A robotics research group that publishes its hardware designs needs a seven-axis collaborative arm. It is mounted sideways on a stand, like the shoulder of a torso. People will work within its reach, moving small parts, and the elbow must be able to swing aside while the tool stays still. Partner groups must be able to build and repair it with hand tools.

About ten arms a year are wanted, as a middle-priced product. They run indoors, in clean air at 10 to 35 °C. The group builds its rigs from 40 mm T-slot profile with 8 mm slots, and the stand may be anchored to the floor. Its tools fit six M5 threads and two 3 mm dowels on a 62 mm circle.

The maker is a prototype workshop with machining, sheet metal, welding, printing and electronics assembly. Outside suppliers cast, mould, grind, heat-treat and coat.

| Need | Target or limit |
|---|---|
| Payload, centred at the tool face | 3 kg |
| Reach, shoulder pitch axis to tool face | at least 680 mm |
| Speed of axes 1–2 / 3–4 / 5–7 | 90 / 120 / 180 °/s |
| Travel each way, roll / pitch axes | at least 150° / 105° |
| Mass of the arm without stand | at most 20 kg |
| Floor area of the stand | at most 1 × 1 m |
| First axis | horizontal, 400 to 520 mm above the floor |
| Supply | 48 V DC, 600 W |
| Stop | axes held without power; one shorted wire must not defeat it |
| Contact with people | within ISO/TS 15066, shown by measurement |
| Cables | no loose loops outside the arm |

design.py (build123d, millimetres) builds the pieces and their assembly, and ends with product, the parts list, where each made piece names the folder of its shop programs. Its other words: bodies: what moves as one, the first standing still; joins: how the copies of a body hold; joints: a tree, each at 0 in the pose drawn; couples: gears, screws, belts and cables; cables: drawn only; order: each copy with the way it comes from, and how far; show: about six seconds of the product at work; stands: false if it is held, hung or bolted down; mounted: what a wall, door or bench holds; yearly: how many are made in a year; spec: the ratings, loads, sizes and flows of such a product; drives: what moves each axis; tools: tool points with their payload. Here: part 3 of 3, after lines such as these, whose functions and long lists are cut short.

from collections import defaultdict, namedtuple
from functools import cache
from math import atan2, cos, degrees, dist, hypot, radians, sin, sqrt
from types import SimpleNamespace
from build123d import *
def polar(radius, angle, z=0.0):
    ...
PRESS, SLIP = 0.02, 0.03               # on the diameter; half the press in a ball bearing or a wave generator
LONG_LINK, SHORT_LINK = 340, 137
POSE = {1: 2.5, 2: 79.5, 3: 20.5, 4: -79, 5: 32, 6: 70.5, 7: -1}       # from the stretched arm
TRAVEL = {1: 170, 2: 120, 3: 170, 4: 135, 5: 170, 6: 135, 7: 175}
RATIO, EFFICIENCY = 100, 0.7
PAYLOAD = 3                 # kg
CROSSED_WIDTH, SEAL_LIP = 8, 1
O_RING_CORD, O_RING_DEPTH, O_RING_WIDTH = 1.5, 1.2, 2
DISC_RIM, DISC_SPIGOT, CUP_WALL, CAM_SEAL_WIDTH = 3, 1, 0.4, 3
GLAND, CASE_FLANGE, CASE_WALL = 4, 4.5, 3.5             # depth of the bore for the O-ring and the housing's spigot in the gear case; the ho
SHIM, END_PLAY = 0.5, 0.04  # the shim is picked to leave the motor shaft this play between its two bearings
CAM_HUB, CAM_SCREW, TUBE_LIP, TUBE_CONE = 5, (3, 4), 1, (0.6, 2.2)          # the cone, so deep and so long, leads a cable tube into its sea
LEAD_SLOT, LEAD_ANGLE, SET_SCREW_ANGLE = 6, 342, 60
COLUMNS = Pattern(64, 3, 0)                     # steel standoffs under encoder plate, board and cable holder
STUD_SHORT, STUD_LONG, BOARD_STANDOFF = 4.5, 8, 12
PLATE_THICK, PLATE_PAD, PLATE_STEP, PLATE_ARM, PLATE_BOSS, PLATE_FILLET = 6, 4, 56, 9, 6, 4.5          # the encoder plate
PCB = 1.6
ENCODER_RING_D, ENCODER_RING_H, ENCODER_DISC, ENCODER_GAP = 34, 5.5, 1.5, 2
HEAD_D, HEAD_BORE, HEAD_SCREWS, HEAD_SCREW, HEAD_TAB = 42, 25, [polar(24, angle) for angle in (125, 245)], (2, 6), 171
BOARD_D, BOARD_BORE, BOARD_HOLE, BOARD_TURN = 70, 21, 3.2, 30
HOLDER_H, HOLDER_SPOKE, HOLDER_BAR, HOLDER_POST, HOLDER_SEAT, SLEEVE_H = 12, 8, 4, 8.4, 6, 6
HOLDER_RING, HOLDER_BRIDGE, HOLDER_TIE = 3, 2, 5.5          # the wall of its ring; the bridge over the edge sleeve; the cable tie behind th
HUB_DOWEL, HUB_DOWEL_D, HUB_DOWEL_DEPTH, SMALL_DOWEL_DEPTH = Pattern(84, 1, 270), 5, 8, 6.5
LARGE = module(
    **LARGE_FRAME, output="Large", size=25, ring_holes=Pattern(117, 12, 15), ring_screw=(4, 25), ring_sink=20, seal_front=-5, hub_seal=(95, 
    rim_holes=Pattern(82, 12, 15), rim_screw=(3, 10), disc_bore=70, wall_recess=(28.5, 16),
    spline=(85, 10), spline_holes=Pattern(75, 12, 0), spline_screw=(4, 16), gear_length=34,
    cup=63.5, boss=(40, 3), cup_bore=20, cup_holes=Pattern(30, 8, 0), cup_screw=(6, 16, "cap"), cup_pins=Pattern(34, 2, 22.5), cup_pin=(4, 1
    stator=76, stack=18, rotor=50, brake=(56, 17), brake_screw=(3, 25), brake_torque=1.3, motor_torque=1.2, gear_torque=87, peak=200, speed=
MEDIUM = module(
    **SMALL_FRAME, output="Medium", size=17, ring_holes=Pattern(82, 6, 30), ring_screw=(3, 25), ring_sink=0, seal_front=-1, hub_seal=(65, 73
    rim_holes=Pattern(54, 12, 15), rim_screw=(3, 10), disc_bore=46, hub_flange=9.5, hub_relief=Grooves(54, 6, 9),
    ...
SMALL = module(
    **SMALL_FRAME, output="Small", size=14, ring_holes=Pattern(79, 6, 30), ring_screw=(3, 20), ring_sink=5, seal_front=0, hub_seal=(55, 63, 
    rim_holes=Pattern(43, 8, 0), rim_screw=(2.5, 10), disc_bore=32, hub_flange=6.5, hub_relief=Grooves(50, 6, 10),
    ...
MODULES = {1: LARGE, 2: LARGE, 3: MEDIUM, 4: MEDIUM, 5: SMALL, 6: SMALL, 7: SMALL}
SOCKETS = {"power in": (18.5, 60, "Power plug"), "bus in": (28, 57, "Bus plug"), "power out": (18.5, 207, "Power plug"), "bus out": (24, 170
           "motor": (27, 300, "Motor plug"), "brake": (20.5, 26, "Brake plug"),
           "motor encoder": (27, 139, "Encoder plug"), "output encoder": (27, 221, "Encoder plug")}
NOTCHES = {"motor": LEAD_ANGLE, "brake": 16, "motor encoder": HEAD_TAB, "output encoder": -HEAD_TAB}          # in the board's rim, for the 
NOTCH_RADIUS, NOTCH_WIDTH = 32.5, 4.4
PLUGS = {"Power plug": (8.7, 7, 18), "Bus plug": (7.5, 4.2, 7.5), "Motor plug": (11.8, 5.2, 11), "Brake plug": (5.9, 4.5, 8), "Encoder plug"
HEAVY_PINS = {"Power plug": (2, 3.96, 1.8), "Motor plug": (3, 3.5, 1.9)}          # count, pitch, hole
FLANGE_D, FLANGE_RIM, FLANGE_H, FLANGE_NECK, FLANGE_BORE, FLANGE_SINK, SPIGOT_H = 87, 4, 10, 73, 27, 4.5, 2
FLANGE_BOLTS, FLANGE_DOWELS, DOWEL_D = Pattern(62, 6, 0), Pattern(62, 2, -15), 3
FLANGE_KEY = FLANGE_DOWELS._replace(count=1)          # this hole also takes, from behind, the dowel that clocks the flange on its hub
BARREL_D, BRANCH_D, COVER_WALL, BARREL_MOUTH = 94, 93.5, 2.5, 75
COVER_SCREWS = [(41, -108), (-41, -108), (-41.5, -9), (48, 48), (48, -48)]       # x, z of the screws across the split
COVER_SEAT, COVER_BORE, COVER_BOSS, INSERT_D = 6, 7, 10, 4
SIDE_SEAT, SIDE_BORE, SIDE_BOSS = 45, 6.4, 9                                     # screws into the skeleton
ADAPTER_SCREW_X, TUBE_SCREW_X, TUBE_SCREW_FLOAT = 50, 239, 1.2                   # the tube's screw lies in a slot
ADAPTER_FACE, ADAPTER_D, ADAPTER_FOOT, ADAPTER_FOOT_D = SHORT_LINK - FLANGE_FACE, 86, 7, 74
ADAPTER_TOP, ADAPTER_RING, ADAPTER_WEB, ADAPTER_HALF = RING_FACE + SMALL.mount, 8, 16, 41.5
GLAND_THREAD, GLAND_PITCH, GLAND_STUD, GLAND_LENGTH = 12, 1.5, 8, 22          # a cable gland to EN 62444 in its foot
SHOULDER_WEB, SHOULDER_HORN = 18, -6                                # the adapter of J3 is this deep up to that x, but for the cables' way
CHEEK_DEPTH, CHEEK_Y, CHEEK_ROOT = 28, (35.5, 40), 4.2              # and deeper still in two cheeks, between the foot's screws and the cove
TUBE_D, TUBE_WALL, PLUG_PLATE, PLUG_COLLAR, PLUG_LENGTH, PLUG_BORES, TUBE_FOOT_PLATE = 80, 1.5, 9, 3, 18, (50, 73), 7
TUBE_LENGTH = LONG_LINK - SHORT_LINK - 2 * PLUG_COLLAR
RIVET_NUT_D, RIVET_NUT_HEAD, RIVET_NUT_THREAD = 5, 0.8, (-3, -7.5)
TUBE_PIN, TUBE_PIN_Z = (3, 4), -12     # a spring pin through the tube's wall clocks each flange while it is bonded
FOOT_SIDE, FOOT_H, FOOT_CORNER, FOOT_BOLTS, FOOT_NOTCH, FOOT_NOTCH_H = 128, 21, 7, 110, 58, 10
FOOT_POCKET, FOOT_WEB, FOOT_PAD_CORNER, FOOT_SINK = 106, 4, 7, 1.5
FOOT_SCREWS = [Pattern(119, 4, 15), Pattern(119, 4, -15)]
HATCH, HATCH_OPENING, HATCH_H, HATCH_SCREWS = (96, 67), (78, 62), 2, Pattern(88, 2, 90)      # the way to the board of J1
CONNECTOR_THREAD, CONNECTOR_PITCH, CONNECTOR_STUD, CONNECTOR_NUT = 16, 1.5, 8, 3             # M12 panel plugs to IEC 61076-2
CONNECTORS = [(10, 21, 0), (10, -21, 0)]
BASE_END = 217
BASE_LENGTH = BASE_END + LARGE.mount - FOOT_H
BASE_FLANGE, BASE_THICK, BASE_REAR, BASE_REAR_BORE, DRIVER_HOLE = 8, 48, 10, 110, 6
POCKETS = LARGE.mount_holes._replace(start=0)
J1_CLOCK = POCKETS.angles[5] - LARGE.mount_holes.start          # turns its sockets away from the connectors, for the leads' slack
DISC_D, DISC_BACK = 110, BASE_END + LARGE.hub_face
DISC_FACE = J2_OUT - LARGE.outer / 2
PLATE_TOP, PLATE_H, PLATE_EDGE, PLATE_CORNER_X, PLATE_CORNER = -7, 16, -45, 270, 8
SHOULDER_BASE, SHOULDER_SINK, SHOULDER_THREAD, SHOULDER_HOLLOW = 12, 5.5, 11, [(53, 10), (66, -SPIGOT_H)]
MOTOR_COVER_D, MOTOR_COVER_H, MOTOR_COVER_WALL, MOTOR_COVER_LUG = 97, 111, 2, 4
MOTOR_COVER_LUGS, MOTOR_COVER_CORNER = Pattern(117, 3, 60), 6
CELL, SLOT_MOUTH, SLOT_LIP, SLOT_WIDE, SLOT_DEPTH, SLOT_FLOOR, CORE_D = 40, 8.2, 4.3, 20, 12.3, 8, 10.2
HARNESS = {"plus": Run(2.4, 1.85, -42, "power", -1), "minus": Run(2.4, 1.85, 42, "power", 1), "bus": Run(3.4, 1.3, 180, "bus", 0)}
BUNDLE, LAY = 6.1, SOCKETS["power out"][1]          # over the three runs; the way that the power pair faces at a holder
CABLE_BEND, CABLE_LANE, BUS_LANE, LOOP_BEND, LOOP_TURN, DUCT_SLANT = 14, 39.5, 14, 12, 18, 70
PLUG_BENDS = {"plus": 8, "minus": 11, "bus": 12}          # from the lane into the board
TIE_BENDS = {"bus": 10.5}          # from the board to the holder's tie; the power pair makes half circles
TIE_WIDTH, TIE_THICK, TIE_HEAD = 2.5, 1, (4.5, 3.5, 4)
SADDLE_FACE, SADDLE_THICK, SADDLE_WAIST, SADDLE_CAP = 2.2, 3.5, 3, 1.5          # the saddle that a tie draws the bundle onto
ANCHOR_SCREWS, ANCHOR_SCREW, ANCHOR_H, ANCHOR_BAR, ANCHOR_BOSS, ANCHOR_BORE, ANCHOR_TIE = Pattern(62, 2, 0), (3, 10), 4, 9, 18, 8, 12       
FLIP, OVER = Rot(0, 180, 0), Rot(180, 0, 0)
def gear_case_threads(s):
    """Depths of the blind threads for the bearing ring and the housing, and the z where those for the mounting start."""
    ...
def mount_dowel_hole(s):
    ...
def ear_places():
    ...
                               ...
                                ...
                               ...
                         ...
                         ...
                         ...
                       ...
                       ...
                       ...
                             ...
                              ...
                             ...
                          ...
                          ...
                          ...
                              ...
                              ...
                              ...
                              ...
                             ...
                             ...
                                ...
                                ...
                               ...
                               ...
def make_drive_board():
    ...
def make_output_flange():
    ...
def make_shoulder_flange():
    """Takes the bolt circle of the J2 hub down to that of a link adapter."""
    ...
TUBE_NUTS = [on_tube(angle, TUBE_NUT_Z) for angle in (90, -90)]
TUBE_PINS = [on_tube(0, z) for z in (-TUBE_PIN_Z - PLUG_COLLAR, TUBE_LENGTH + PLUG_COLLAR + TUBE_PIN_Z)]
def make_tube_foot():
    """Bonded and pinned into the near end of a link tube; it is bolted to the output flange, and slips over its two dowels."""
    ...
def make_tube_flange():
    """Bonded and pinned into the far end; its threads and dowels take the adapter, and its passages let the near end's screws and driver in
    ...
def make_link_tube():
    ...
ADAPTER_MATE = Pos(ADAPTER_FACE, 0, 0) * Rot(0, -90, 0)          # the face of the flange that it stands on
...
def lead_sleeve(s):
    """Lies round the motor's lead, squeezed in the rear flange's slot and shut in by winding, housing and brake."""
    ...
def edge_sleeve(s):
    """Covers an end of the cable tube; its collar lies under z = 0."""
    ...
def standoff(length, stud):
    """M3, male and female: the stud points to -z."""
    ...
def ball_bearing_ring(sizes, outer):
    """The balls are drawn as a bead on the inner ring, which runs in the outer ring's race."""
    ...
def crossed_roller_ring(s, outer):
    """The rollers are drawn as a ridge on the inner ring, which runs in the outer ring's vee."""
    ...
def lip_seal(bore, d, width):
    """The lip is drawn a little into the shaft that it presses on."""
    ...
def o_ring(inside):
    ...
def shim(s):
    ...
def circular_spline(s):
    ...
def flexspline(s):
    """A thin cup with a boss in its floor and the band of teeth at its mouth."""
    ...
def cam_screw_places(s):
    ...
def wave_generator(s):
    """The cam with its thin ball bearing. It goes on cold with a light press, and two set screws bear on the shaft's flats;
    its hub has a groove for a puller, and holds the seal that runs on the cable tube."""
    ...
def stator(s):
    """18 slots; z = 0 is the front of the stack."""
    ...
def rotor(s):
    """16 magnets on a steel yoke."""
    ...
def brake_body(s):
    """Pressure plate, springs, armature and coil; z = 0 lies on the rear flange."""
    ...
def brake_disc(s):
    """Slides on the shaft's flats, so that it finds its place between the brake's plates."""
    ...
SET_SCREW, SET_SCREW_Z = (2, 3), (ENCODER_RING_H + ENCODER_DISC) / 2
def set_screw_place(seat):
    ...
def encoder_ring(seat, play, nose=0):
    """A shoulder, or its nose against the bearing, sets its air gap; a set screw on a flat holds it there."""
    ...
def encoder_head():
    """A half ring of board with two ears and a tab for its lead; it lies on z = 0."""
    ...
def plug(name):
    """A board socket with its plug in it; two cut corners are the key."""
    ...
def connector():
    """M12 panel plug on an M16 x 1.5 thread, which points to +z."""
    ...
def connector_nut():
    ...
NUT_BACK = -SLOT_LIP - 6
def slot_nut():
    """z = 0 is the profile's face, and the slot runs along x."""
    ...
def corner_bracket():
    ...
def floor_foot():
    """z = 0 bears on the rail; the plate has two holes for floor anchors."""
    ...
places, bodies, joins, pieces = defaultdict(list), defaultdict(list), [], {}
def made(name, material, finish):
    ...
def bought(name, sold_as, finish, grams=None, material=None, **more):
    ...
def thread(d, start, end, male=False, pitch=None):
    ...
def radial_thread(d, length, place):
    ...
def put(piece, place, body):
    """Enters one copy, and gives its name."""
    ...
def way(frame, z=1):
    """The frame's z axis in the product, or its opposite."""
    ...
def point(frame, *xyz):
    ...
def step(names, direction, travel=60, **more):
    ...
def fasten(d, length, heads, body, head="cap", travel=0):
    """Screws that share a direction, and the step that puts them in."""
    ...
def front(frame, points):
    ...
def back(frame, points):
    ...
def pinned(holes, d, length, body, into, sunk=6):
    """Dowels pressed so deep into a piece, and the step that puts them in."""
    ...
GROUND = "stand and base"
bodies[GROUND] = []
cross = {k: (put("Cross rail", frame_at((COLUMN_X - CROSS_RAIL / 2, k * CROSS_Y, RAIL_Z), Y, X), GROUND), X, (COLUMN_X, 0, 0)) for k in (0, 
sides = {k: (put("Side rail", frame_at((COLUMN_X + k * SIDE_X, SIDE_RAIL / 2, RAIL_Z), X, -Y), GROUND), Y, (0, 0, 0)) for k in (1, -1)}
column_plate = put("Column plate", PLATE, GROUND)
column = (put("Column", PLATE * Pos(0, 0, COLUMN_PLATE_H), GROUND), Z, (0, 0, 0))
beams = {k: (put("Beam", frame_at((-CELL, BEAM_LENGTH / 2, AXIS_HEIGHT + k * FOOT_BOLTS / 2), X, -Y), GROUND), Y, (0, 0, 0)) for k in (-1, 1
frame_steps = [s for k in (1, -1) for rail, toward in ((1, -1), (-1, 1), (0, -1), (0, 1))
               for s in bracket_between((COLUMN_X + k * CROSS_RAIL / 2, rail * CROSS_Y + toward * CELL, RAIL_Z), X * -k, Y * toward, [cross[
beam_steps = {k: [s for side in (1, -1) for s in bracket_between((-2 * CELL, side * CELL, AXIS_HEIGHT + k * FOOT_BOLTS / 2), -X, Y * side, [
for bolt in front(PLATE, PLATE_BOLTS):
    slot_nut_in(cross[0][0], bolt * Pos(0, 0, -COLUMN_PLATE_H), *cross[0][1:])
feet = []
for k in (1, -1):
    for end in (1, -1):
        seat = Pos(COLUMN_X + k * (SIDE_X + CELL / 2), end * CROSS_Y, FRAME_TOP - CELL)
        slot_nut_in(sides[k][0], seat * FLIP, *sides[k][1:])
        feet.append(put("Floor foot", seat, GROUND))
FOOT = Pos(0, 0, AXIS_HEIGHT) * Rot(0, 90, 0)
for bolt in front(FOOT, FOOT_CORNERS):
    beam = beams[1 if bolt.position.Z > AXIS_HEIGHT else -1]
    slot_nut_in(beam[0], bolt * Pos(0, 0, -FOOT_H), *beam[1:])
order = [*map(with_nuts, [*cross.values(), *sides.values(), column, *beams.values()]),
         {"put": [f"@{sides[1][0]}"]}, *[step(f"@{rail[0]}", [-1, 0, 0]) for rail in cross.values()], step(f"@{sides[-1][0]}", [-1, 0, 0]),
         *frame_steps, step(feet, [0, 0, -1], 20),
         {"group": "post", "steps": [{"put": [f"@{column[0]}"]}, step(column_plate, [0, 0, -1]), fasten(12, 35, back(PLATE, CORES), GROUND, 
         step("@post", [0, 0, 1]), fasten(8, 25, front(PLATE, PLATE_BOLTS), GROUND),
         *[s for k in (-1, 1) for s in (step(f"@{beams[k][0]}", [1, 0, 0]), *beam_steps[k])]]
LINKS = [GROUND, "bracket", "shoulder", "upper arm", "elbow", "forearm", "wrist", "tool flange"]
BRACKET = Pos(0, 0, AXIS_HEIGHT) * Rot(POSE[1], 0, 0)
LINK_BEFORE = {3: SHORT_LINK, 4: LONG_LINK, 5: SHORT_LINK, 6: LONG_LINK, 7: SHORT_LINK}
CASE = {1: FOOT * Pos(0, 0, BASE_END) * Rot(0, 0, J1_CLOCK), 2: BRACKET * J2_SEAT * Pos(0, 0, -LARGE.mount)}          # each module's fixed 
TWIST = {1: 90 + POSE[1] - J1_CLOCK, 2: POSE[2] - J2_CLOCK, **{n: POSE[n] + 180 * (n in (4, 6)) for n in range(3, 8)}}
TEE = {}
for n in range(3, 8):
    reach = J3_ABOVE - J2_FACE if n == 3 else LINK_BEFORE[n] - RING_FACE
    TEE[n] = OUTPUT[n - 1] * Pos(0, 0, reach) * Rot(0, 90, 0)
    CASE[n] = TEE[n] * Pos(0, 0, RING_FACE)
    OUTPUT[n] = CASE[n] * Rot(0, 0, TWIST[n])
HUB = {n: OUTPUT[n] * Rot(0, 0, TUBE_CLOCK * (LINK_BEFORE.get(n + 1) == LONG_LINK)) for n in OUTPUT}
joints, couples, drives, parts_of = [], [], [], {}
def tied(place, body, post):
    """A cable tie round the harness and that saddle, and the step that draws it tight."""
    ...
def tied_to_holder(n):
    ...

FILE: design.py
def build_module(n):
    """Enters the pieces of joint n, and gives the steps that build it on the bench: output, gear case, circular spline, then the motor with its wave generator."""
    s, case, hub = MODULES[n], CASE[n], HUB[n]
    fixed, moving, fast = LINKS[n - 1], LINKS[n], f"J{n} rotor"
    ahead, behind, flats = way(case), way(case, -1), case * Rot(0, 0, SET_SCREW_ANGLE)
    at = lambda z, frame=case: frame * Pos(0, 0, z)
    sized = lambda piece, place, body: put(f"{piece} {s.size}", place, body)
    shared = lambda piece, place, body: put(f"{s.family} {piece}", place, body)
    at_output = lambda piece, place, body: put(f"{s.output} {piece}", place, body)

    def code_ring(piece, place, seat, body):
        screw_at = place * set_screw_place(seat)
        return step(shared(piece, place, body), behind, 50), step(put("Set screw M2x3", screw_at, body), way(screw_at), 8)

    shaft, magnets = shared("motor shaft", flats, fast), sized("Rotor", at(s.stack_front + 1), fast)
    balls = [[shared("ball bearing inner", at(z), fast), shared("ball bearing outer", at(z), fixed)] for z in (s.wall_back, s.rear_bearing_back)]
    rotor_steps = [{"put": [shaft]}, step(magnets, behind), step(balls[0], ahead, 40), step(balls[1], behind, 40)]

    shell, coils, shaft_seal = sized("Housing", case, fixed), sized("Stator", at(s.stack_front), fixed), shared("shaft seal", at(s.wall_front) * FLIP, fixed)
    cam, cam_seal = sized("Wave generator", at(s.spline_back, flats), fast), shared("cam seal", at(s.spline_back + s.nose + 0.5 + CAM_SEAL_WIDTH) * FLIP, fast)
    rear, sleeve = shared("rear flange", case, fixed), shared("lead sleeve", case * Pos(polar(s.lead_radius, LEAD_ANGLE, s.flange_back)), fixed)
    brake = [sized("Brake", at(s.flange_back), fixed), sized("Brake disc", at(s.flange_back, flats), fast)]
    motor_steps = [{"put": [shell]}, step(shaft_seal, ahead), step(coils, behind), step(f"@J{n} rotor", behind, 90),
                   step(shared("shim", at(s.rear_bearing_back - SHIM - END_PLAY), fixed), behind, 40),
                   step(rear, behind, 45), fasten(*s.rear_screw, back(case, s.rear_holes.at(s.flange_back)), fixed), step(sleeve, behind, 15),
                   step(cam, ahead), *[step(put("Set screw M3x4", place, fast), way(place), 8) for place in (at(s.spline_back, flats) * p for p in cam_screw_places(s))],
                   step(cam_seal, ahead), step(brake, behind, 70), fasten(*s.brake_screw, back(case, s.brake_holes.at(s.brake_back)), fixed),
                   *code_ring("motor encoder ring", at(s.shaft_end, flats), s.bearing[0] - 2, fast),
                   step([put(f"Standoff M3x{s.head_standoff}", place, fixed) for place in back(case, COLUMNS.at(s.flange_back))], behind, 15)]

    gear_shell, (dowel_d, _), foot = sized("Gear case", case, fixed), mount_dowel_hole(s), gear_case_threads(s)[2]
    case_steps = [{"put": [gear_shell]}, step(at_output("O-ring", at(s.o_ring.front - O_RING_WIDTH / 2), fixed), ahead, 10),
                  pinned(back(case, s.mount_dowel.at(foot)), dowel_d, 12 if s is LARGE else 16, fixed, gear_shell)]

    plate_steps = [{"put": [shared("encoder plate", at(s.plate_back), fixed)]}]
    for face in (at(s.plate_front), at(s.plate_back) * OVER):
        plate_steps += [step(put("Encoder head", face, fixed), way(face), 15), fasten(*HEAD_SCREW, front(face * Pos(0, 0, PCB), HEAD_SCREWS), fixed)]

    board = put("Drive board", at(s.board_front) * Rot(0, 0, BOARD_TURN) * FLIP, fixed)
    sockets = [put(piece, case * Rot(0, 0, angle) * Pos(radius, 0, s.board_back) * FLIP, fixed) for radius, angle, piece in SOCKETS.values()]
    board_steps = [{"put": [board]}, step(sockets, behind, 15)]

    holder_steps = [{"put": [holder := shared("cable holder", at(s.board_back) * OVER, fixed)]}]
    if s is not LARGE:
        for ear in ear_places():
            place = at(s.board_back) * OVER * ear
            holder_steps.append(step(name := put("Insert M3x4", place, fixed), way(place), 8))
            joins.append([name, holder, "press"])          # melted in

    bearing_case, output = at_output("bearing ring", case, fixed), at_output("output hub", hub, moving)
    crossed = [at_output(f"crossed roller {part}", at(s.crossed_back), body) for part, body in (("inner", moving), ("outer", fixed))]
    tail_balls = [shared(f"tail bearing {part}", at(s.plate_back), body) for part, body in (("inner", moving), ("outer", fixed))]
    hub_seal, cup, tube = at_output("hub seal", at(s.hub_seal_back), fixed), sized("Flexspline", at(s.spline_back, hub), moving), shared("cable tube", flats, moving)
    edges = [shared("edge sleeve", place, moving) for place in (at(s.hub_recess[1]) * FLIP, at(s.tail))]
    pins = [put("Spring pin {}x{}".format(*s.cup_pin), hub * Pos(polar(s.cup_pins.circle / 2, angle, s.pin_end)) * Rot(0, 0, angle + 90) * FLIP, moving)
            for angle in s.cup_pins.angles]          # the slit lies along the load
    steps = [{"put": [bearing_case]}, step(crossed, behind, 35), step(hub_seal, ahead, 25), step(output, ahead),
             step(sized("Clamp disc", hub, moving), behind, 35), fasten(*s.rim_screw, back(hub, s.rim_holes.at(s.disc_back)), moving),
             step(cup, behind, 30), step(tube, behind), step(pins, behind, s.gear_length),
             fasten(*s.cup_screw[:2], back(hub, s.cup_holes.at(s.cup_front - s.boss[1])), moving, s.cup_screw[2], s.gear_length),
             step(f"@J{n} gear case", behind, s.tube_length), fasten(*s.ring_screw, front(case, s.ring_holes.at(-s.ring_sink)), fixed),
             step(sized("Circular spline", at(s.spline_back), fixed), behind, s.tube_length), fasten(*s.spline_screw, back(case, s.spline_holes.at(s.spline_back)), fixed),
             step(sized("Housing O-ring", at(s.split + GLAND - O_RING_DEPTH / 2), fixed), behind, 30), step(f"@J{n} motor", behind, s.tube_length),
             fasten(*s.case_screw, back(case, s.case_holes.at(s.split - CASE_FLANGE + s.case_sink)), fixed),
             step(f"@J{n} encoder plate", behind, 45), step(tail_balls, behind, 40),          # the bearing centres the plate before the standoffs clamp it
             step([put(f"Standoff M3x{BOARD_STANDOFF}", place, fixed) for place in back(case, COLUMNS.at(s.plate_front - PLATE_PAD))], behind, 15),
             *code_ring("output encoder ring", at(s.code_ring, flats) * OVER, s.tube, moving), step(f"@J{n} board", behind, 30),
             step(edges[0], ahead, 25), step(edges[1], behind, 12), step(f"@J{n} holder", behind, 25), fasten(3, 12, back(case, COLUMNS.at(s.board_back - HOLDER_SEAT)), fixed)]

    joins.extend([[magnets, shaft, "glue"], [coils, shell, "glue"], [tube, output, "press"], [tail_balls[0], tube, "press"],
                  [cam, shaft, "press"], [balls[0][0], shaft, "press"], [balls[1][0], shaft, "press"],
                  [hub_seal, bearing_case, "press"], [shaft_seal, shell, "press"], [cam_seal, cam, "press"], *[[edge, tube, "press"] for edge in edges],
                  *[[pin, seat, "press"] for pin in pins for seat in (output, cup)]])
    joins.extend([name, board, "solder"] for name in sockets)          # only the socket is soldered; its plug, drawn with it, pulls out
    hinge = {"type": "hinge", "on": fixed, "at": point(case, 0, 0, s.crossed_back + CROSSED_WIDTH / 2), "axis": ahead}
    joints.extend([{"name": f"J{n}", "moves": moving, **hinge, "range": [-TRAVEL[n] - POSE[n], TRAVEL[n] - POSE[n]]}, {"name": fast, "moves": fast, **hinge}])
    couples.append({"follows": fast, "drive": f"J{n}", "ratio": -RATIO, "between": [cam, cup], "unit": True})
    drives.append({"joint": f"J{n}", "by": [coils, magnets], "rated": s.rated, "peak": s.peak, "speed": s.speed, "brake": True})
    order.extend({"group": f"J{n} {name}", "steps": group} for name, group in (
        ("rotor", rotor_steps), ("motor", motor_steps), ("gear case", case_steps), ("encoder plate", plate_steps), ("board", board_steps), ("holder", holder_steps)))
    parts_of[n] = SimpleNamespace(hub=output, holder=holder)
    return steps


# ---- J1 in its housing, on the foot
steps = build_module(1)
BASE, LID = FOOT * Pos(0, 0, BASE_END + LARGE.mount), FOOT * Pos(0, 0, FOOT_NOTCH_H - HATCH_H)
pocket_screws = fasten(4, 16, back(BASE, POCKETS.at(-BASE_FLANGE)), GROUND)
order += [{"group": "hatch", "steps": [{"put": [put("Hatch", LID, GROUND)]},
                                       step([put(name, place, GROUND) for name, place in zip(("Power connector", "Bus connector"), front(LID, CONNECTORS))], [-1, 0, 0], 20),
                                       step([put("Connector nut", place, GROUND) for place in front(LID * Pos(0, 0, HATCH_H), CONNECTORS)], [1, 0, 0], 12)]},
          {"group": "base", "steps": [*steps, tied_to_holder(1), step(put("Base housing", BASE, GROUND), [-1, 0, 0], BASE_LENGTH),
                                      *[{"put": [name], "path": [[-17, 0, 0], list(Vector(way(BASE * Rot(0, 0, angle) * Rot(0, 90, 0))) * 20)]}
                                        for name, angle in zip(pocket_screws["put"], POCKETS.angles)],
                                      step(put("Foot", FOOT, GROUND), [-1, 0, 0], 30),
                                      fasten(4, 20, back(FOOT, [p for pattern in FOOT_SCREWS for p in pattern.at(FOOT_NOTCH_H)]), GROUND),
                                      step("@hatch", [-1, 0, 0], 30), fasten(3, 6, back(LID, HATCH_SCREWS.at()), GROUND, "button")]},
          step("@base", [1, 0, 0]), fasten(8, 30, front(FOOT * Pos(0, 0, -FOOT_SINK), FOOT_CORNERS), GROUND)]

# ---- bracket, J2 and the shoulder flange
HUB_FACE = {n: HUB[n] * Pos(0, 0, MODULES[n].hub_face) for n in HUB}
ANCHOR = HUB_FACE[1] * Pos(0, 0, -SPIGOT_H)
order += [{"group": "bracket", "steps": [{"put": [put("Shoulder bracket", BRACKET, "bracket")]}, step(anchor := put("Cable anchor", ANCHOR, "bracket"), [-1, 0, 0], 25),
                                         fasten(*ANCHOR_SCREW, back(ANCHOR, ANCHOR_SCREWS.at(-ANCHOR_H)), "bracket")]},
          pinned(front(HUB_FACE[1], HUB_DOWEL.at()), HUB_DOWEL_D, 12, "bracket", parts_of[1].hub), step("@bracket", [1, 0, 0], 30),
          fasten(5, 20, front(HUB_FACE[1], LARGE.hub_holes.at(DISC_FACE - DISC_BACK)), "bracket"), tied(ANCHOR * Pos(0, 0, ANCHOR_TIE), "bracket", anchor)]
steps = build_module(2)
UNDER = BRACKET * J2_SEAT * Pos(0, 0, -PLATE_H)
flange = put("Shoulder flange", HUB_FACE[2], "shoulder")

order += [{"group": "J2", "steps": steps}, step("@J2", way(UNDER), 130),
          fasten(4, 25, back(UNDER, LARGE.mount_holes.at()), "bracket", travel=MOTOR_COVER_H),
          pinned(front(HUB_FACE[2], HUB_DOWEL.at()), HUB_DOWEL_D, 12, "shoulder", parts_of[2].hub), step(flange, way(UNDER), 30),
          fasten(5, 16, front(HUB_FACE[2], LARGE.hub_holes.at(SHOULDER_BASE - SHOULDER_SINK)), "shoulder")]

cover_steps = [step(put("Motor cover", UNDER, "bracket"), way(UNDER, -1), MOTOR_COVER_H),
               fasten(3, 10, back(UNDER, MOTOR_COVER_LUGS.at(-MOTOR_COVER_LUG)), "bracket", travel=MOTOR_COVER_H)]

# ---- the five black joints. Each harness is clamped in the adapter's gland, drawn back through the joint before as the adapter goes on, and tied at its holder
for n in range(3, 8):
    link, body, tee_frame = LINK_BEFORE[n], LINKS[n - 1], TEE[n]
    mate = tee_frame * ADAPTER_MATE
    if link == LONG_LINK:
        near, tube_frame = HUB_FACE[n - 1] * Pos(0, 0, FLANGE_H), mate * Pos(0, 0, -PLUG_COLLAR - TUBE_LENGTH)
        tube, ends = put("Link tube", tube_frame, body), [put("Tube foot", near * OVER, body), put("Tube flange", mate, body)]
        nuts, pins = [[put(piece, tube_frame * place, body) for place in holes] for piece, holes in (("Rivet nut M3", TUBE_NUTS), ("Spring pin 3x4", TUBE_PINS))]
        joins += [*[[end, tube, "glue"] for end in ends], *[[pin, end, "press"] for pin, end in zip(pins, ends)],
                  *[[nut, tube, "crimp"] for nut in nuts]]          # the nuts are upset behind the wall
        order += [pinned(front(near, FLANGE_DOWELS.at()), DOWEL_D, 12, body, flange),
                  {"group": f"{body} tube", "steps": [{"put": [tube]}, step(ends[0], way(mate, -1), 25), step(ends[1], way(mate), 25),
                                                      *[step(name, way(tube_frame * place), 12) for name, place in zip(pins + nuts, TUBE_PINS + TUBE_NUTS)]]},
                  step(f"@{body} tube", way(mate), 30), fasten(5, 16, front(near, FLANGE_BOLTS.at(TUBE_FOOT_PLATE)), body, travel=TUBE_LENGTH)]
        flange = ends[1]
    seat, gland = put("Shoulder adapter" if n == 3 else "Link adapter", tee_frame, body), put("Cable gland", mate * FLIP, body)
    order += [pinned(front(mate, FLANGE_DOWELS.at()), DOWEL_D, 12, body, flange),
              {"group": f"{body} adapter", "steps": [{"put": [seat]}, step(gland, way(mate, -1), 12)]}, step(f"@{body} adapter", way(mate), 30),
              fasten(5, 16, front(mate, FLANGE_BOLTS.at(ADAPTER_FOOT)), body, travel=ADAPTER_D), tied_to_holder(n - 1)]
    steps = build_module(n)
    flange = put("Output flange", HUB_FACE[n], LINKS[n])
    steps += [step(f"@J{n} flange", way(tee_frame), 20), fasten(4, 12, front(HUB_FACE[n], SMALL.hub_holes.at(FLANGE_H - FLANGE_SINK)), LINKS[n])]
    clamped = defaultdict(list)
    for hole in SMALL.mount_holes.at():
        clamped[ADAPTER_RING if n > 3 or hole[0] < SHOULDER_HORN else CHEEK_DEPTH if abs(hole[1]) > CHEEK_Y[0] else SHOULDER_WEB].append(hole)
    order += [{"group": f"J{n} flange", "steps": [{"put": [flange]}, pinned(back(HUB_FACE[n], FLANGE_KEY.at()), DOWEL_D, 8, LINKS[n], flange, 3.5)]},
              {"group": f"J{n}", "steps": steps}, step(f"@J{n}", way(tee_frame), 130),
              *[fasten(4, thick + 12, back(tee_frame * Pos(0, 0, ADAPTER_TOP - thick), holes), body) for thick, holes in clamped.items()]]

    kind, outward = "Long" if link == LONG_LINK else "Short", way(tee_frame * from_side(0, 1, 0))
    inward = [-v for v in outward]
    half = put(f"{kind} insert cover", tee_frame, body)
    inserts = [put("Insert M3x6", tee_frame * Pos(x, 0, z) * Rot(90, 0, 0), body) for x, z in COVER_SCREWS]
    joins += [[name, half, "press"] for name in inserts]          # melted in
    cover_steps += [{"group": f"{body} cover", "steps": [{"put": [half]}, step(inserts, inward, 12)]},
                    step(f"@{body} cover", outward, 50), step(put(f"{kind} screw cover", tee_frame, body), inward, 50),
                    fasten(3, 12, [tee_frame * from_side(x, -COVER_SEAT, z) for x, z in COVER_SCREWS], body, "cover", BARREL_D / 2),
                    *[fasten(3, {0: 16, ADAPTER_SCREW_X: 8, TUBE_SCREW_X: 12}[x], [tee_frame * from_side(x, side * SIDE_SEAT, z)], body, "button")
                      for side in (1, -1) for x, z, _ in side_screws(link)]]
order += [pinned(front(HUB_FACE[7] * Pos(0, 0, FLANGE_H), FLANGE_DOWELS.at()), DOWEL_D, 12, LINKS[7], flange), *cover_steps]          # these two locate the tool

# ================================================================ cables


def through(body, frame, xyz, direction):
    origin = Vector(point(frame, 0, 0, 0))
    return [body, point(frame, *xyz), [round(v, 5) for v in (Vector(point(frame, *direction)) - origin).normalized()]]


def plug_end(n, name, side=0):
    """Where the lead leaves that plug, in the module's frame; side: at one of a power plug's two poles."""
    radius, angle, piece = SOCKETS[name]
    return point(Rot(0, 0, angle), radius, side * HEAVY_PINS["Power plug"][1] / 2, MODULES[n].board_back - PLUGS[piece][2])


def run_end(n, kind, sense):
    return plug_end(n, f"{HARNESS[kind].socket} {sense}", HARNESS[kind].side)


def u_turn(n, start, end, z, bend=None):
    """Behind that station of joint n, from a cable that runs back to one that runs forward: a half circle, or two bends with a straight between them."""
    a, b = Vector(start[0], start[1], 0), Vector(end[0], end[1], 0)
    along, radius = (b - a).normalized(), bend or (b - a).length / 2
    arcs = [(a + along * radius, (0, 45, 90)), (b - along * radius, (90, 135, 180) if bend else (135, 180))]
    return [through(LINKS[n - 1], CASE[n], tuple(centre - along * radius * cos(t) + (0, 0, z - radius * sin(t))), tuple(along * sin(t) + (0, 0, -cos(t))))
            for centre, angles in arcs for t in map(radians, angles)]


def in_bundle(kind, body, frame, lay):
    """That run, where the bundle passes along the frame's z with its power pair toward the angle lay."""
    return through(body, frame, polar(HARNESS[kind].radius, lay + HARNESS[kind].angle), (0, 0, 1))


def lay_after(n):
    """The harness lies untwisted in the middle of joint n's travel; this is its lay in the output's frame."""
    return LAY + POSE[n] - TWIST[n]


def into_board(n, kind, lane_radius):
    """From its lane beside the motor round into the board of joint n."""
    run, end, tail = HARNESS[kind], run_end(n, kind, "in"), MODULES[n].tail
    start = polar(lane_radius, BUS_LANE) if kind == "bus" else point(Pos(lane_radius, 0, 0) * FLIP, *polar(run.radius, LAY + run.angle))
    return u_turn(n, start, end, min(tail, end[2]), PLUG_BENDS[kind]) + [through(LINKS[n - 1], CASE[n], end, (0, 0, 1))] * (end[2] > tail)


def out_of(n, kind):
    """From the board of joint n to the tie on its holder, and from there through the cable tube, where the bundle twists, to the next tie or gland."""
    s, run, start = MODULES[n], HARNESS[kind], run_end(n, kind, "out")
    near = s.tail - HOLDER_TIE
    far = s.hub_face - SPIGOT_H + ANCHOR_TIE if n == 1 else (CASE[n].inverse() * TEE[n + 1]).position.Z - ADAPTER_FACE - GLAND_LENGTH
    stations = [(LINKS[n - 1], s.tail), (LINKS[n], (s.tail + s.tube_front) / 2), (LINKS[n], s.tube_front), (LINKS[n], far)]
    return [through(LINKS[n - 1], CASE[n], start, (0, 0, -1)), *u_turn(n, start, polar(run.radius, LAY + run.angle), near - SADDLE_WAIST / 2 - SADDLE_CAP, TIE_BENDS.get(kind)),
            *[in_bundle(kind, body, CASE[n] * Pos(0, 0, z), LAY + POSE[n] * (z - near) / (far - near)) for body, z in stations]]


def into_tee(n, kind):
    """From the gland through the adapter's window, and back along the motor of joint n, where it is laid round to face its plugs."""
    body, lay, corner = LINKS[n - 1], lay_after(n - 1), TEE[n] * Pos(CABLE_LANE + CABLE_BEND, 0, -CABLE_BEND)
    roll = (LAY - lay + 180) % 360 - 180
    return [*[in_bundle(kind, body, corner * Rot(0, -angle, 0) * Pos(CABLE_BEND, 0, 0), lay) for angle in (90, 135, 180)],
            *[in_bundle(kind, body, TEE[n] * Pos(CABLE_LANE, 0, -(k / 2 + 1) * CABLE_BEND) * FLIP, lay + roll * k / 6) for k in range(1, 7)], *into_board(n, kind, CABLE_LANE)]


def into_j2(kind):
    """From the anchor down through the bracket's window and along the motor cover's duct."""
    lay, corner, lane = lay_after(1) + 90, BRACKET * Pos(DISC_FACE + 6, 0, -CABLE_BEND), MOTOR_COVER_D / 2
    top, bottom = corner * Pos(CABLE_BEND, 0, -CABLE_BEND), CASE[2] * Pos(lane, 0, LARGE.board_front + CABLE_BEND)
    slant = Pos((top.position - bottom.position) / 2) * bottom * Rot(0, DUCT_SLANT, 0)
    return [*[in_bundle(kind, "bracket", corner * Rot(0, angle, 0) * Pos(-CABLE_BEND, 0, 0), lay) for angle in (90, 135, 180)],
            in_bundle(kind, "bracket", top * FLIP, lay), *[in_bundle(kind, "bracket", frame * FLIP, LAY) for frame in (slant, bottom)], *into_board(2, kind, lane)]


def from_hatch(kind, connector_at, aside, radius, sense):
    """A loop round the inside of the base, so that the hatch can hang beside its opening while J1 is plugged in."""
    x, y, _ = connector_at
    r0, a0, z0 = hypot(x, y), degrees(atan2(y, x)) + aside, FOOT_NOTCH_H - HATCH_H + CONNECTOR_STUD
    x, y, z = run_end(1, kind, "in")
    r1, a1, z1 = hypot(x, y), degrees(atan2(y, x)) + J1_CLOCK, BASE_END + z
    sweep = (a1 - a0) * sense % 360 - 2 * LOOP_TURN
    arc = [(radius, a0 + sense * (LOOP_TURN + sweep * k), z0 + LOOP_BEND + (z1 - z0 - 2 * LOOP_BEND) * k) for k in (0, 0.5, 1)]
    return [through(GROUND, FOOT, polar(r0, a0, z0), (0, 0, 1)), through(GROUND, FOOT, polar(r0 + LOOP_BEND, a0, z0 + LOOP_BEND), polar(1, a0)),
            *[through(GROUND, FOOT, polar(*spot), polar(1, spot[1] + 90 * sense)) for spot in arc],
            through(GROUND, FOOT, polar(r1 + LOOP_BEND, a1, z1 - LOOP_BEND), polar(-1, a1)), through(GROUND, FOOT, polar(r1, a1, z1), (0, 0, 1))]


def leads(n):
    """Motor, brake and both encoders of joint n: through the notches in the board's rim, and round into its back."""
    s = MODULES[n]

    def run(d, finish, name, *spots, outward=0):
        end, angle = plug_end(n, name), NOTCHES[name]
        points = [through(LINKS[n - 1], CASE[n], polar(r, angle, z), polar(outward * (k == 0), angle, -1)) for k, (r, z) in enumerate(spots)]
        return {"d": d, "finish": finish, "through": points + u_turn(n, polar(NOTCH_RADIUS, angle), end, end[2])}

    coil_radius, at_notch = min(s.lead_radius, s.stator / 2 - 2), (NOTCH_RADIUS, s.plate_back)
    return [run(3.6 if s is LARGE else 3, "red rubber", "motor", (coil_radius, s.winding_back), (s.lead_radius, s.housing_back), (s.lead_radius, s.flange_back), at_notch,
                outward=coil_radius < s.lead_radius),
            run(2, "blue rubber", "brake", (s.brake[0] / 2 - 2, s.brake_back), at_notch),
            run(2.4, "grey rubber", "motor encoder", (NOTCH_RADIUS, s.plate_front)),
            run(2.4, "grey rubber", "output encoder", (NOTCH_RADIUS, s.plate_back - PCB))]


cables = []
for kind, inlet in (("plus", (CONNECTORS[0], 4, 49.5, 1)), ("minus", (CONNECTORS[0], -4, 52.5, 1)), ("bus", (CONNECTORS[1], 0, 52, -1))):
    runs = [from_hatch(kind, *inlet), out_of(1, kind) + into_j2(kind), *[out_of(n - 1, kind) + into_tee(n, kind) for n in range(3, 8)]]
    cables += [{"d": HARNESS[kind].d, "finish": "black rubber", "through": points} for points in runs]
cables += [lead for n in MODULES for lead in leads(n)]

# ================================================================ parts list

ALLOY, STRONG_ALLOY, BRIGHT, BLACK = "aluminium 6061-T6", "aluminium 7075-T6", "aluminium", "#2b2c2e plastic"
for name in ("Side rail", "Cross rail", "Beam", "Column"):
    made(name, "aluminium 6063-T6", "anodised aluminium")
for name in ("Column plate", "Foot", "Base housing", "Shoulder bracket", "Shoulder flange", "Output flange", "Link tube", "Tube foot", "Tube flange"):
    made(name, ALLOY, BRIGHT)
for name in ("Link adapter", "Shoulder adapter"):
    made(name, STRONG_ALLOY, BRIGHT)
for name in ("Short insert cover", "Short screw cover", "Long insert cover", "Long screw cover", "Motor cover"):
    made(name, "PA12", BLACK)
made("Hatch", "aluminium 5052-H32", BRIGHT)
made("Drive board", "FR4", "green plastic")
made("Cable anchor", "PA12", BLACK)
for s, gear, motor, brake, crossed in ((LARGE, (190, 70, 160), (320, 145), (170, 20), (62, 73)), (MEDIUM, (70, 28, 52), (170, 60), (110, 10), (44, 52)),
                                       (SMALL, (42, 18, 30), (85, 25), (70, 10), (38, 46))):
    made(f"Gear case {s.size}", ALLOY, BRIGHT)
    made(f"Housing {s.size}", ALLOY, BRIGHT)
    made(f"Clamp disc {s.size}", STRONG_ALLOY, BRIGHT)
    made(f"{s.output} bearing ring", ALLOY, BRIGHT)
    made(f"{s.output} output hub", STRONG_ALLOY, "anodised aluminium")
    for piece, grams in zip(("Circular spline", "Flexspline", "Wave generator"), gear):
        bought(f"{piece} {s.size}", f"strain wave reducer set, cup type with a rigid hollow wave generator, size {s.size}, {RATIO}:1", "steel", grams, "steel")
    pieces[f"Wave generator {s.size}"]["threads"] = [radial_thread(*CAM_SCREW, place) for place in cam_screw_places(s)]
    for piece, grams, finish in zip(("Stator", "Rotor"), motor, ("copper", "steel")):
        bought(f"{piece} {s.size}", f"frameless servo motor {s.stator} x {s.stack}, 48 V, {s.motor_torque} Nm", finish, grams, "steel")
    for piece, grams in zip(("Brake", "Brake disc"), brake):
        bought(f"{piece} {s.size}", f"spring-applied brake {s.brake[0]} x {s.brake[1]}, 48 V, 16 W to lift and 2 W to hold, {s.brake_torque} Nm", "blackened steel", grams, "steel")
    for part, grams in zip(("inner", "outer"), crossed):
        bought(f"{s.output} crossed roller {part}", f"crossed roller bearing {s.crossed[0]} x {s.crossed[1]} x {CROSSED_WIDTH}, full complement", "steel", grams, "steel")
    bought(f"{s.output} hub seal", "lip seal {} x {} x {}".format(*s.hub_seal), "black rubber", material="rubber NBR")
    for name, inside in ((f"{s.output} O-ring", s.crossed[1] - 3), (f"Housing O-ring {s.size}", s.spline[0] + 1)):
        bought(name, f"ORING {inside}x{O_RING_CORD}", "black rubber", material="rubber NBR")
for s in (LARGE, SMALL):
    family = s.family
    for piece, material, finish in (("rear flange", ALLOY, BRIGHT), ("encoder plate", ALLOY, BRIGHT), ("cable tube", "alloy steel 42CrMo4", "steel"),
                                    ("motor shaft", "alloy steel 42CrMo4", "steel"), ("cable holder", "PA12", BLACK)):
        made(f"{family} {piece}", material, finish)
    for part in ("inner", "outer"):
        bought(f"{family} ball bearing {part}", f"BEARING {s.bearing_name}", "steel")
        bought(f"{family} tail bearing {part}", f"BEARING {s.tail_bearing_name}", "steel")
    for piece, sizes in (("shaft seal", (s.bearing[0], *s.shaft_seal)), ("cam seal", (s.tube, s.bearing[0] - 1, CAM_SEAL_WIDTH))):
        bought(f"{family} {piece}", "lip seal {} x {} x {}".format(*sizes), "black rubber", material="rubber NBR")
    bought(f"{family} shim", f"shim ring for the outer ring of bearing {s.bearing_name}, 0.1 to 0.9 thick", "steel", material="steel")
    bought(f"{family} lead sleeve", f"cable grommet for a slot of {LEAD_SLOT}, {s.rear_spigot + s.rear_plate} long", "black rubber", material="rubber EPDM")
    bought(f"{family} edge sleeve", f"cable grommet for a bore of {s.tube_bore:g}", "black rubber", material="TPU")
    for piece, seat, grams in (("motor encoder ring", s.bearing[0] - 2, 9), ("output encoder ring", s.tube, 10)):
        bought(f"{family} {piece}", f"magnetic code ring {ENCODER_RING_D} on a hub, bore {seat}", "dark grey plastic", grams, "steel",
               threads=[radial_thread(*SET_SCREW, set_screw_place(seat))])
for d, length in (SET_SCREW, CAM_SCREW):
    bought(f"Set screw M{d}x{length}", f"ISO4026 M{d}x{length}", "blackened steel")
for length, stud in ((LARGE.head_standoff, STUD_SHORT), (SMALL.head_standoff, STUD_SHORT), (BOARD_STANDOFF, STUD_LONG)):
    bought(f"Standoff M3x{length}", f"hexagon spacer M3 x {length}, male and female", "zinc steel", material="steel",
           threads=[thread(3, 0, -stud, male=True), thread(3, length, length - 7)])
bought("Encoder head", "absolute magnetic encoder read head, 19 bit, 3.3 V", "blue plastic", 5, "FR4")
for name, sold_as, finish in (("Power plug", "Hirose DF63 plug and socket, keyed and latched, 2 poles, 15 A", "black plastic"), ("Motor plug", "MR30 plug and socket, 15 A", "yellow plastic"),
                              ("Bus plug", "JST GH plug and socket, latched, 5 poles, 1 A", "white plastic"), ("Brake plug", "JST PH plug and socket, 2 poles, 2 A", "white plastic"),
                              ("Encoder plug", "JST SH plug and socket, 6 poles, 1 A", "white plastic")):
    bought(name, sold_as, finish, 2 if name == "Power plug" else 1.5, "PA6")
for name, sold_as in (("Power connector", "M12 panel plug, L coded with functional earth, 63 V, 16 A"), ("Bus connector", "M12 panel plug, A coded, 5 poles, 4 A")):
    bought(name, sold_as, "nickel", 20, "brass", threads=[thread(CONNECTOR_THREAD, 0, CONNECTOR_STUD, True, CONNECTOR_PITCH)])
bought("Connector nut", "lock nut M16 x 1.5 for panel plugs", "nickel", material="brass", threads=[thread(CONNECTOR_THREAD, 0, CONNECTOR_NUT, pitch=CONNECTOR_PITCH)])
for d, length in (TUBE_PIN, SMALL.cup_pin, LARGE.cup_pin):
    bought(f"Spring pin {d}x{length}", f"slotted spring pin {d} x {length}, ISO 8752", "blackened steel", material="spring steel")
for length in (4, 6):
    bought(f"Insert M3x{length}", f"INSERT M3x{length}", "brass")
bought("Rivet nut M3", "blind rivet nut M3", "zinc steel", material="steel", threads=[thread(3, *RIVET_NUT_THREAD)])
bought("Cable gland", f"GLAND M{GLAND_THREAD}", "black plastic", material="PA6")
bought("Cable tie", f"cable tie {TIE_WIDTH} x 100", "black plastic", material="PA6")
bought("Slot nut", "slot nut M8 for slot 8", "zinc steel", material="steel", threads=[thread(8, -SLOT_LIP, NUT_BACK)])
bought("Corner bracket", "corner bracket 50 x 50 for slot 8", "grey paint", material="aluminium")
bought("Floor foot", "anchor foot 80 with M8 stud", "zinc steel", 180, "steel", threads=[thread(8, 0, 10, male=True)])


def copies(piece, shape):
    return [place * shape for place in places[piece]]


if __name__ == "__main__":
    assembly = Compound(children=[
        *copies("Side rail", make_side_rail()),  # Side rail
        *copies("Cross rail", make_cross_rail()),  # Cross rail
        *copies("Beam", make_beam()),  # Beam
        *copies("Column", make_column()),  # Column
        *copies("Column plate", make_column_plate()),  # Column plate
        *copies("Foot", make_foot()),  # Foot
        *copies("Hatch", make_hatch()),  # Hatch
        *copies("Base housing", make_base_housing()),  # Base housing
        *copies("Shoulder bracket", make_shoulder_bracket()),  # Shoulder bracket
        *copies("Shoulder flange", make_shoulder_flange()),  # Shoulder flange
        *copies("Output flange", make_output_flange()),  # Output flange
        *copies("Link adapter", make_link_adapter()),  # Link adapter
        *copies("Shoulder adapter", make_shoulder_adapter()),  # Shoulder adapter
        *copies("Link tube", make_link_tube()),  # Link tube
        *copies("Tube foot", make_tube_foot()),  # Tube foot
        *copies("Tube flange", make_tube_flange()),  # Tube flange
        *copies("Short insert cover", make_short_insert_cover()),  # Short insert cover
        *copies("Short screw cover", make_short_screw_cover()),  # Short screw cover
        *copies("Long insert cover", make_long_insert_cover()),  # Long insert cover
        *copies("Long screw cover", make_long_screw_cover()),  # Long screw cover
        *copies("Motor cover", make_motor_cover()),  # Motor cover
        *copies("Cable anchor", make_cable_anchor()),  # Cable anchor
        *copies("Drive board", make_drive_board()),  # Drive board
        *copies("Gear case 25", make_gear_case_25()),  # Gear case 25
        *copies("Housing 25", make_housing_25()),  # Housing 25
        *copies("Clamp disc 25", make_clamp_disc_25()),  # Clamp disc 25
        *copies("Large bearing ring", make_large_bearing_ring()),  # Large bearing ring
        *copies("Large output hub", make_large_output_hub()),  # Large output hub
        *copies("Gear case 17", make_gear_case_17()),  # Gear case 17
        *copies("Housing 17", make_housing_17()),  # Housing 17
        *copies("Clamp disc 17", make_clamp_disc_17()),  # Clamp disc 17
        *copies("Medium bearing ring", make_medium_bearing_ring()),  # Medium bearing ring
        *copies("Medium output hub", make_medium_output_hub()),  # Medium output hub
        *copies("Gear case 14", make_gear_case_14()),  # Gear case 14
        *copies("Housing 14", make_housing_14()),  # Housing 14
        *copies("Clamp disc 14", make_clamp_disc_14()),  # Clamp disc 14
        *copies("Small bearing ring", make_small_bearing_ring()),  # Small bearing ring
        *copies("Small output hub", make_small_output_hub()),  # Small output hub
        *copies("Large rear flange", make_large_rear_flange()),  # Large rear flange
        *copies("Large encoder plate", make_large_encoder_plate()),  # Large encoder plate
        *copies("Large cable tube", make_large_cable_tube()),  # Large cable tube
        *copies("Large motor shaft", make_large_motor_shaft()),  # Large motor shaft
        *copies("Large cable holder", make_large_cable_holder()),  # Large cable holder
        *copies("Small rear flange", make_small_rear_flange()),  # Small rear flange
        *copies("Small encoder plate", make_small_encoder_plate()),  # Small encoder plate
        *copies("Small cable tube", make_small_cable_tube()),  # Small cable tube
        *copies("Small motor shaft", make_small_motor_shaft()),  # Small motor shaft
        *copies("Small cable holder", make_small_cable_holder()),  # Small cable holder
        *copies("Circular spline 25", circular_spline(LARGE)),  # Circular spline 25
        *copies("Flexspline 25", flexspline(LARGE)),  # Flexspline 25
        *copies("Wave generator 25", wave_generator(LARGE)),  # Wave generator 25
        *copies("Stator 25", stator(LARGE)),  # Stator 25
        *copies("Rotor 25", rotor(LARGE)),  # Rotor 25
        *copies("Brake 25", brake_body(LARGE)),  # Brake 25
        *copies("Brake disc 25", brake_disc(LARGE)),  # Brake disc 25
        *copies("Large crossed roller inner", crossed_roller_ring(LARGE, False)),  # Large crossed roller inner
        *copies("Large crossed roller outer", crossed_roller_ring(LARGE, True)),  # Large crossed roller outer
        *copies("Large hub seal", lip_seal(*LARGE.hub_seal)),  # Large hub seal
        *copies("Large O-ring", o_ring(LARGE.o_ring.root - 0.3)),  # Large O-ring
        *copies("Housing O-ring 25", o_ring(LARGE.spline[0] + 1)),  # Housing O-ring 25
        *copies("Circular spline 17", circular_spline(MEDIUM)),  # Circular spline 17
        *copies("Flexspline 17", flexspline(MEDIUM)),  # Flexspline 17
        *copies("Wave generator 17", wave_generator(MEDIUM)),  # Wave generator 17
        *copies("Stator 17", stator(MEDIUM)),  # Stator 17
        *copies("Rotor 17", rotor(MEDIUM)),  # Rotor 17
        *copies("Brake 17", brake_body(MEDIUM)),  # Brake 17
        *copies("Brake disc 17", brake_disc(MEDIUM)),  # Brake disc 17
        *copies("Medium crossed roller inner", crossed_roller_ring(MEDIUM, False)),  # Medium crossed roller inner
        *copies("Medium crossed roller outer", crossed_roller_ring(MEDIUM, True)),  # Medium crossed roller outer
        *copies("Medium hub seal", lip_seal(*MEDIUM.hub_seal)),  # Medium hub seal
        *copies("Medium O-ring", o_ring(MEDIUM.o_ring.root - 0.3)),  # Medium O-ring
        *copies("Housing O-ring 17", o_ring(MEDIUM.spline[0] + 1)),  # Housing O-ring 17
        *copies("Circular spline 14", circular_spline(SMALL)),  # Circular spline 14
        *copies("Flexspline 14", flexspline(SMALL)),  # Flexspline 14
        *copies("Wave generator 14", wave_generator(SMALL)),  # Wave generator 14
        *copies("Stator 14", stator(SMALL)),  # Stator 14
        *copies("Rotor 14", rotor(SMALL)),  # Rotor 14
        *copies("Brake 14", brake_body(SMALL)),  # Brake 14
        *copies("Brake disc 14", brake_disc(SMALL)),  # Brake disc 14
        *copies("Small crossed roller inner", crossed_roller_ring(SMALL, False)),  # Small crossed roller inner
        *copies("Small crossed roller outer", crossed_roller_ring(SMALL, True)),  # Small crossed roller outer
        *copies("Small hub seal", lip_seal(*SMALL.hub_seal)),  # Small hub seal
        *copies("Small O-ring", o_ring(SMALL.o_ring.root - 0.3)),  # Small O-ring
        *copies("Housing O-ring 14", o_ring(SMALL.spline[0] + 1)),  # Housing O-ring 14
        *copies("Large ball bearing inner", ball_bearing_ring(LARGE.bearing, False)),  # Large ball bearing inner
        *copies("Large ball bearing outer", ball_bearing_ring(LARGE.bearing, True)),  # Large ball bearing outer
        *copies("Large tail bearing inner", ball_bearing_ring(LARGE.tail_bearing, False)),  # Large tail bearing inner
        *copies("Large tail bearing outer", ball_bearing_ring(LARGE.tail_bearing, True)),  # Large tail bearing outer
        *copies("Large shaft seal", lip_seal(LARGE.bearing[0], *LARGE.shaft_seal)),  # Large shaft seal
        *copies("Large cam seal", lip_seal(LARGE.tube, LARGE.bearing[0] - 1, CAM_SEAL_WIDTH)),  # Large cam seal
        *copies("Large shim", shim(LARGE)),  # Large shim
        *copies("Large lead sleeve", lead_sleeve(LARGE)),  # Large lead sleeve
        *copies("Large edge sleeve", edge_sleeve(LARGE)),  # Large edge sleeve
        *copies("Large motor encoder ring", encoder_ring(LARGE.bearing[0] - 2, PRESS)),  # Large motor encoder ring
        *copies("Large output encoder ring", encoder_ring(LARGE.tube, PRESS, PCB + ENCODER_GAP)),  # Large output encoder ring
        *copies("Small ball bearing inner", ball_bearing_ring(SMALL.bearing, False)),  # Small ball bearing inner
        *copies("Small ball bearing outer", ball_bearing_ring(SMALL.bearing, True)),  # Small ball bearing outer
        *copies("Small tail bearing inner", ball_bearing_ring(SMALL.tail_bearing, False)),  # Small tail bearing inner
        *copies("Small tail bearing outer", ball_bearing_ring(SMALL.tail_bearing, True)),  # Small tail bearing outer
        *copies("Small shaft seal", lip_seal(SMALL.bearing[0], *SMALL.shaft_seal)),  # Small shaft seal
        *copies("Small cam seal", lip_seal(SMALL.tube, SMALL.bearing[0] - 1, CAM_SEAL_WIDTH)),  # Small cam seal
        *copies("Small shim", shim(SMALL)),  # Small shim
        *copies("Small lead sleeve", lead_sleeve(SMALL)),  # Small lead sleeve
        *copies("Small edge sleeve", edge_sleeve(SMALL)),  # Small edge sleeve
        *copies("Small motor encoder ring", encoder_ring(SMALL.bearing[0] - 2, PRESS)),  # Small motor encoder ring
        *copies("Small output encoder ring", encoder_ring(SMALL.tube, PRESS, PCB + ENCODER_GAP)),  # Small output encoder ring
        *copies("Standoff M3x28", standoff(LARGE.head_standoff, STUD_SHORT)),  # Standoff M3x28
        *copies("Standoff M3x25", standoff(SMALL.head_standoff, STUD_SHORT)),  # Standoff M3x25
        *copies("Standoff M3x12", standoff(BOARD_STANDOFF, STUD_LONG)),  # Standoff M3x12
        *copies("Encoder head", encoder_head()),  # Encoder head
        *copies("Power plug", plug("Power plug")),  # Power plug
        *copies("Motor plug", plug("Motor plug")),  # Motor plug
        *copies("Bus plug", plug("Bus plug")),  # Bus plug
        *copies("Brake plug", plug("Brake plug")),  # Brake plug
        *copies("Encoder plug", plug("Encoder plug")),  # Encoder plug
        *copies("Power connector", connector()),  # Power connector
        *copies("Bus connector", connector()),  # Bus connector
        *copies("Connector nut", connector_nut()),  # Connector nut
        *copies("Dowel 3x8", dowel(3, 8)),  # Dowel 3x8
        *copies("Dowel 3x12", dowel(3, 12)),  # Dowel 3x12
        *copies("Dowel 3x16", dowel(3, 16)),  # Dowel 3x16
        *copies("Dowel 5x12", dowel(5, 12)),  # Dowel 5x12
        *copies("Spring pin 3x4", spring_pin(*TUBE_PIN)),  # Spring pin 3x4
        *copies("Spring pin 3x8", spring_pin(*SMALL.cup_pin)),  # Spring pin 3x8
        *copies("Spring pin 4x10", spring_pin(*LARGE.cup_pin)),  # Spring pin 4x10
        *copies("Insert M3x4", insert(4)),  # Insert M3x4
        *copies("Insert M3x6", insert(6)),  # Insert M3x6
        *copies("Rivet nut M3", rivet_nut()),  # Rivet nut M3
        *copies("Cable gland", cable_gland()),  # Cable gland
        *copies("Cable tie", cable_tie()),  # Cable tie

        *copies("Slot nut", slot_nut()),  # Slot nut
        *copies("Corner bracket", corner_bracket()),  # Corner bracket
        *copies("Floor foot", floor_foot()),  # Floor foot
        *copies("Set screw M2x3", set_screw(*SET_SCREW)),  # Set screw M2x3
        *copies("Set screw M3x4", set_screw(*CAM_SCREW)),  # Set screw M3x4
        *copies("Button screw M3x6", screw(3, 6, "button")),  # Button screw M3x6
        *copies("Button screw M3x8", screw(3, 8, "button")),  # Button screw M3x8
        *copies("Button screw M3x12", screw(3, 12, "button")),  # Button screw M3x12
        *copies("Button screw M3x16", screw(3, 16, "button")),  # Button screw M3x16
        *copies("Button screw M8x16", screw(8, 16, "button")),  # Button screw M8x16
        *copies("Cap screw M2x6", screw(2, 6)),  # Cap screw M2x6
        *copies("Cap screw M2.5x8", screw(2.5, 8)),  # Cap screw M2.5x8
        *copies("Cap screw M2.5x10", screw(2.5, 10)),  # Cap screw M2.5x10
        *copies("Cap screw M3x10", screw(3, 10)),  # Cap screw M3x10
        *copies("Cap screw M3x12", screw(3, 12)),  # Cap screw M3x12
        *copies("Cap screw M3x18", screw(3, 18)),  # Cap screw M3x18
        *copies("Cap screw M3x20", screw(3, 20)),  # Cap screw M3x20
        *copies("Cap screw M3x25", screw(3, 25)),  # Cap screw M3x25
        *copies("Cap screw M4x12", screw(4, 12)),  # Cap screw M4x12
        *copies("Cap screw M4x16", screw(4, 16)),  # Cap screw M4x16
        *copies("Cap screw M4x20", screw(4, 20)),  # Cap screw M4x20
        *copies("Cap screw M4x25", screw(4, 25)),  # Cap screw M4x25
        *copies("Cap screw M4x30", screw(4, 30)),  # Cap screw M4x30
        *copies("Cap screw M4x40", screw(4, 40)),  # Cap screw M4x40
        *copies("Cap screw M5x12", screw(5, 12)),  # Cap screw M5x12
        *copies("Cap screw M5x16", screw(5, 16)),  # Cap screw M5x16
        *copies("Cap screw M5x20", screw(5, 20)),  # Cap screw M5x20
        *copies("Cap screw M6x16", screw(6, 16)),  # Cap screw M6x16
        *copies("Cap screw M8x25", screw(8, 25)),  # Cap screw M8x25
        *copies("Cap screw M8x30", screw(8, 30)),  # Cap screw M8x30
        *copies("Cover screw M3x12", screw(3, 12)),  # Cover screw M3x12
        *copies("Slim screw M4x12", screw(4, 12, "slim")),  # Slim screw M4x12
        *copies("Sunk screw M12x35", screw(12, 35, "sunk")),  # Sunk screw M12x35
    ])

product = {
    "name": "Seven-axis collaborative arm on its stand",
    "yearly": 10,
    "pieces": pieces, "bodies": dict(bodies), "joins": joins, "joints": joints, "couples": couples, "drives": drives,
    "tools": [{"on": flange, "at": point(HUB_FACE[7], 0, 0, FLANGE_H), "payload_kg": PAYLOAD}],
    # Supply, from a cabinet that is left out, through the two connectors in the foot's hatch; no mains enters the arm:
    #   motor rail, 48 V, 12.5 A: 600 W supply, 15 A fuse, braking resistor and the safety relay's two contactors, which the stop button opens;
    #     plus and minus (1.5 mm2) from board to board on latched two-pole plugs. It feeds only the bridges. Its minus is the one return of all rails,
    #     so that no thin wire can take the motors' current
    #   safe rail, 48 V, 1 A fuse, on the safety relay's first channel: it feeds the brakes, and the gate drivers through each board's 12 V converter
    #   permit line, 48 V, 6 mA, on its second channel: on each board it holds a second transistor in the brake's circuit on, and enables that converter.
    #     Either of the two alone takes the torque off and closes every brake, whatever the controllers do and whatever the motors feed back,
    #     so a stop still works with one of them shorted to a live wire. Each board reads both; at every reset the relay closes them
    #     one after the other, which shows a short to a live wire or between them, and the arm then stays stopped.
    #     A hold-to-run button with a backup battery feeds these two and the logic rail alone: the brake chosen lifts, and the axis can be moved by hand
    #   logic rail, 48 V, 1 A fuse, not cut by the stop button: each board's 3.3 V converter, for controller, encoders and CAN
    #   Both converters lie behind 100 ohm, a suppressor and a capacitor, so that switching a rail on neither rings nor draws over 0.5 A a board
    #   safe rail, CAN high, logic rail, CAN low and permit line are five wires (0.14 mm2) from board to board on GH plugs, in that order,
    #     so that no two 48 V pins are neighbours; a suppressor array guards the CAN pair at each socket, and the last free one takes the 120 ohm terminator
    # In each joint: motor, up to 14 A peak, on the three half bridges by the red lead; brake, 0.33 A to lift, one after the other, and then chopped to 0.12 A,
    #   behind a 0.5 A fuse on its two low-side switches by the blue lead; motor and output encoder on SPI by the two grey leads.
    #   The power connector's functional earth goes to its body, and so to the hatch, the foot and the stand
    # The harness is gripped at both ends of each length that twists: by a tie on the holder, and by the next adapter's gland or the tie on the bracket's anchor.
    # The bus and each lead are loose fine-stranded wires in a braided sleeve, drawn as one round cable
    "cables": cables,
    "order": order,
    "show": [{"move": {"J2": -30, "J4": 35, "J6": -50}, "seconds": 1.2},
             {"move": {"J1": -35, "J3": -25, "J5": -60, "J7": 90}, "seconds": 1.4},
             {"move": {"J1": 25, "J2": -55, "J3": 45, "J4": 10, "J5": 40, "J6": -100, "J7": -100}, "seconds": 2},
             {"move": {f"J{n}": 0 for n in MODULES}, "seconds": 1.6}],
    "stands": False, "mounted": feet,          # the feet are anchored to the floor
    "spec": {"grams": 36300, "volts": 48, "watts": 600},
}
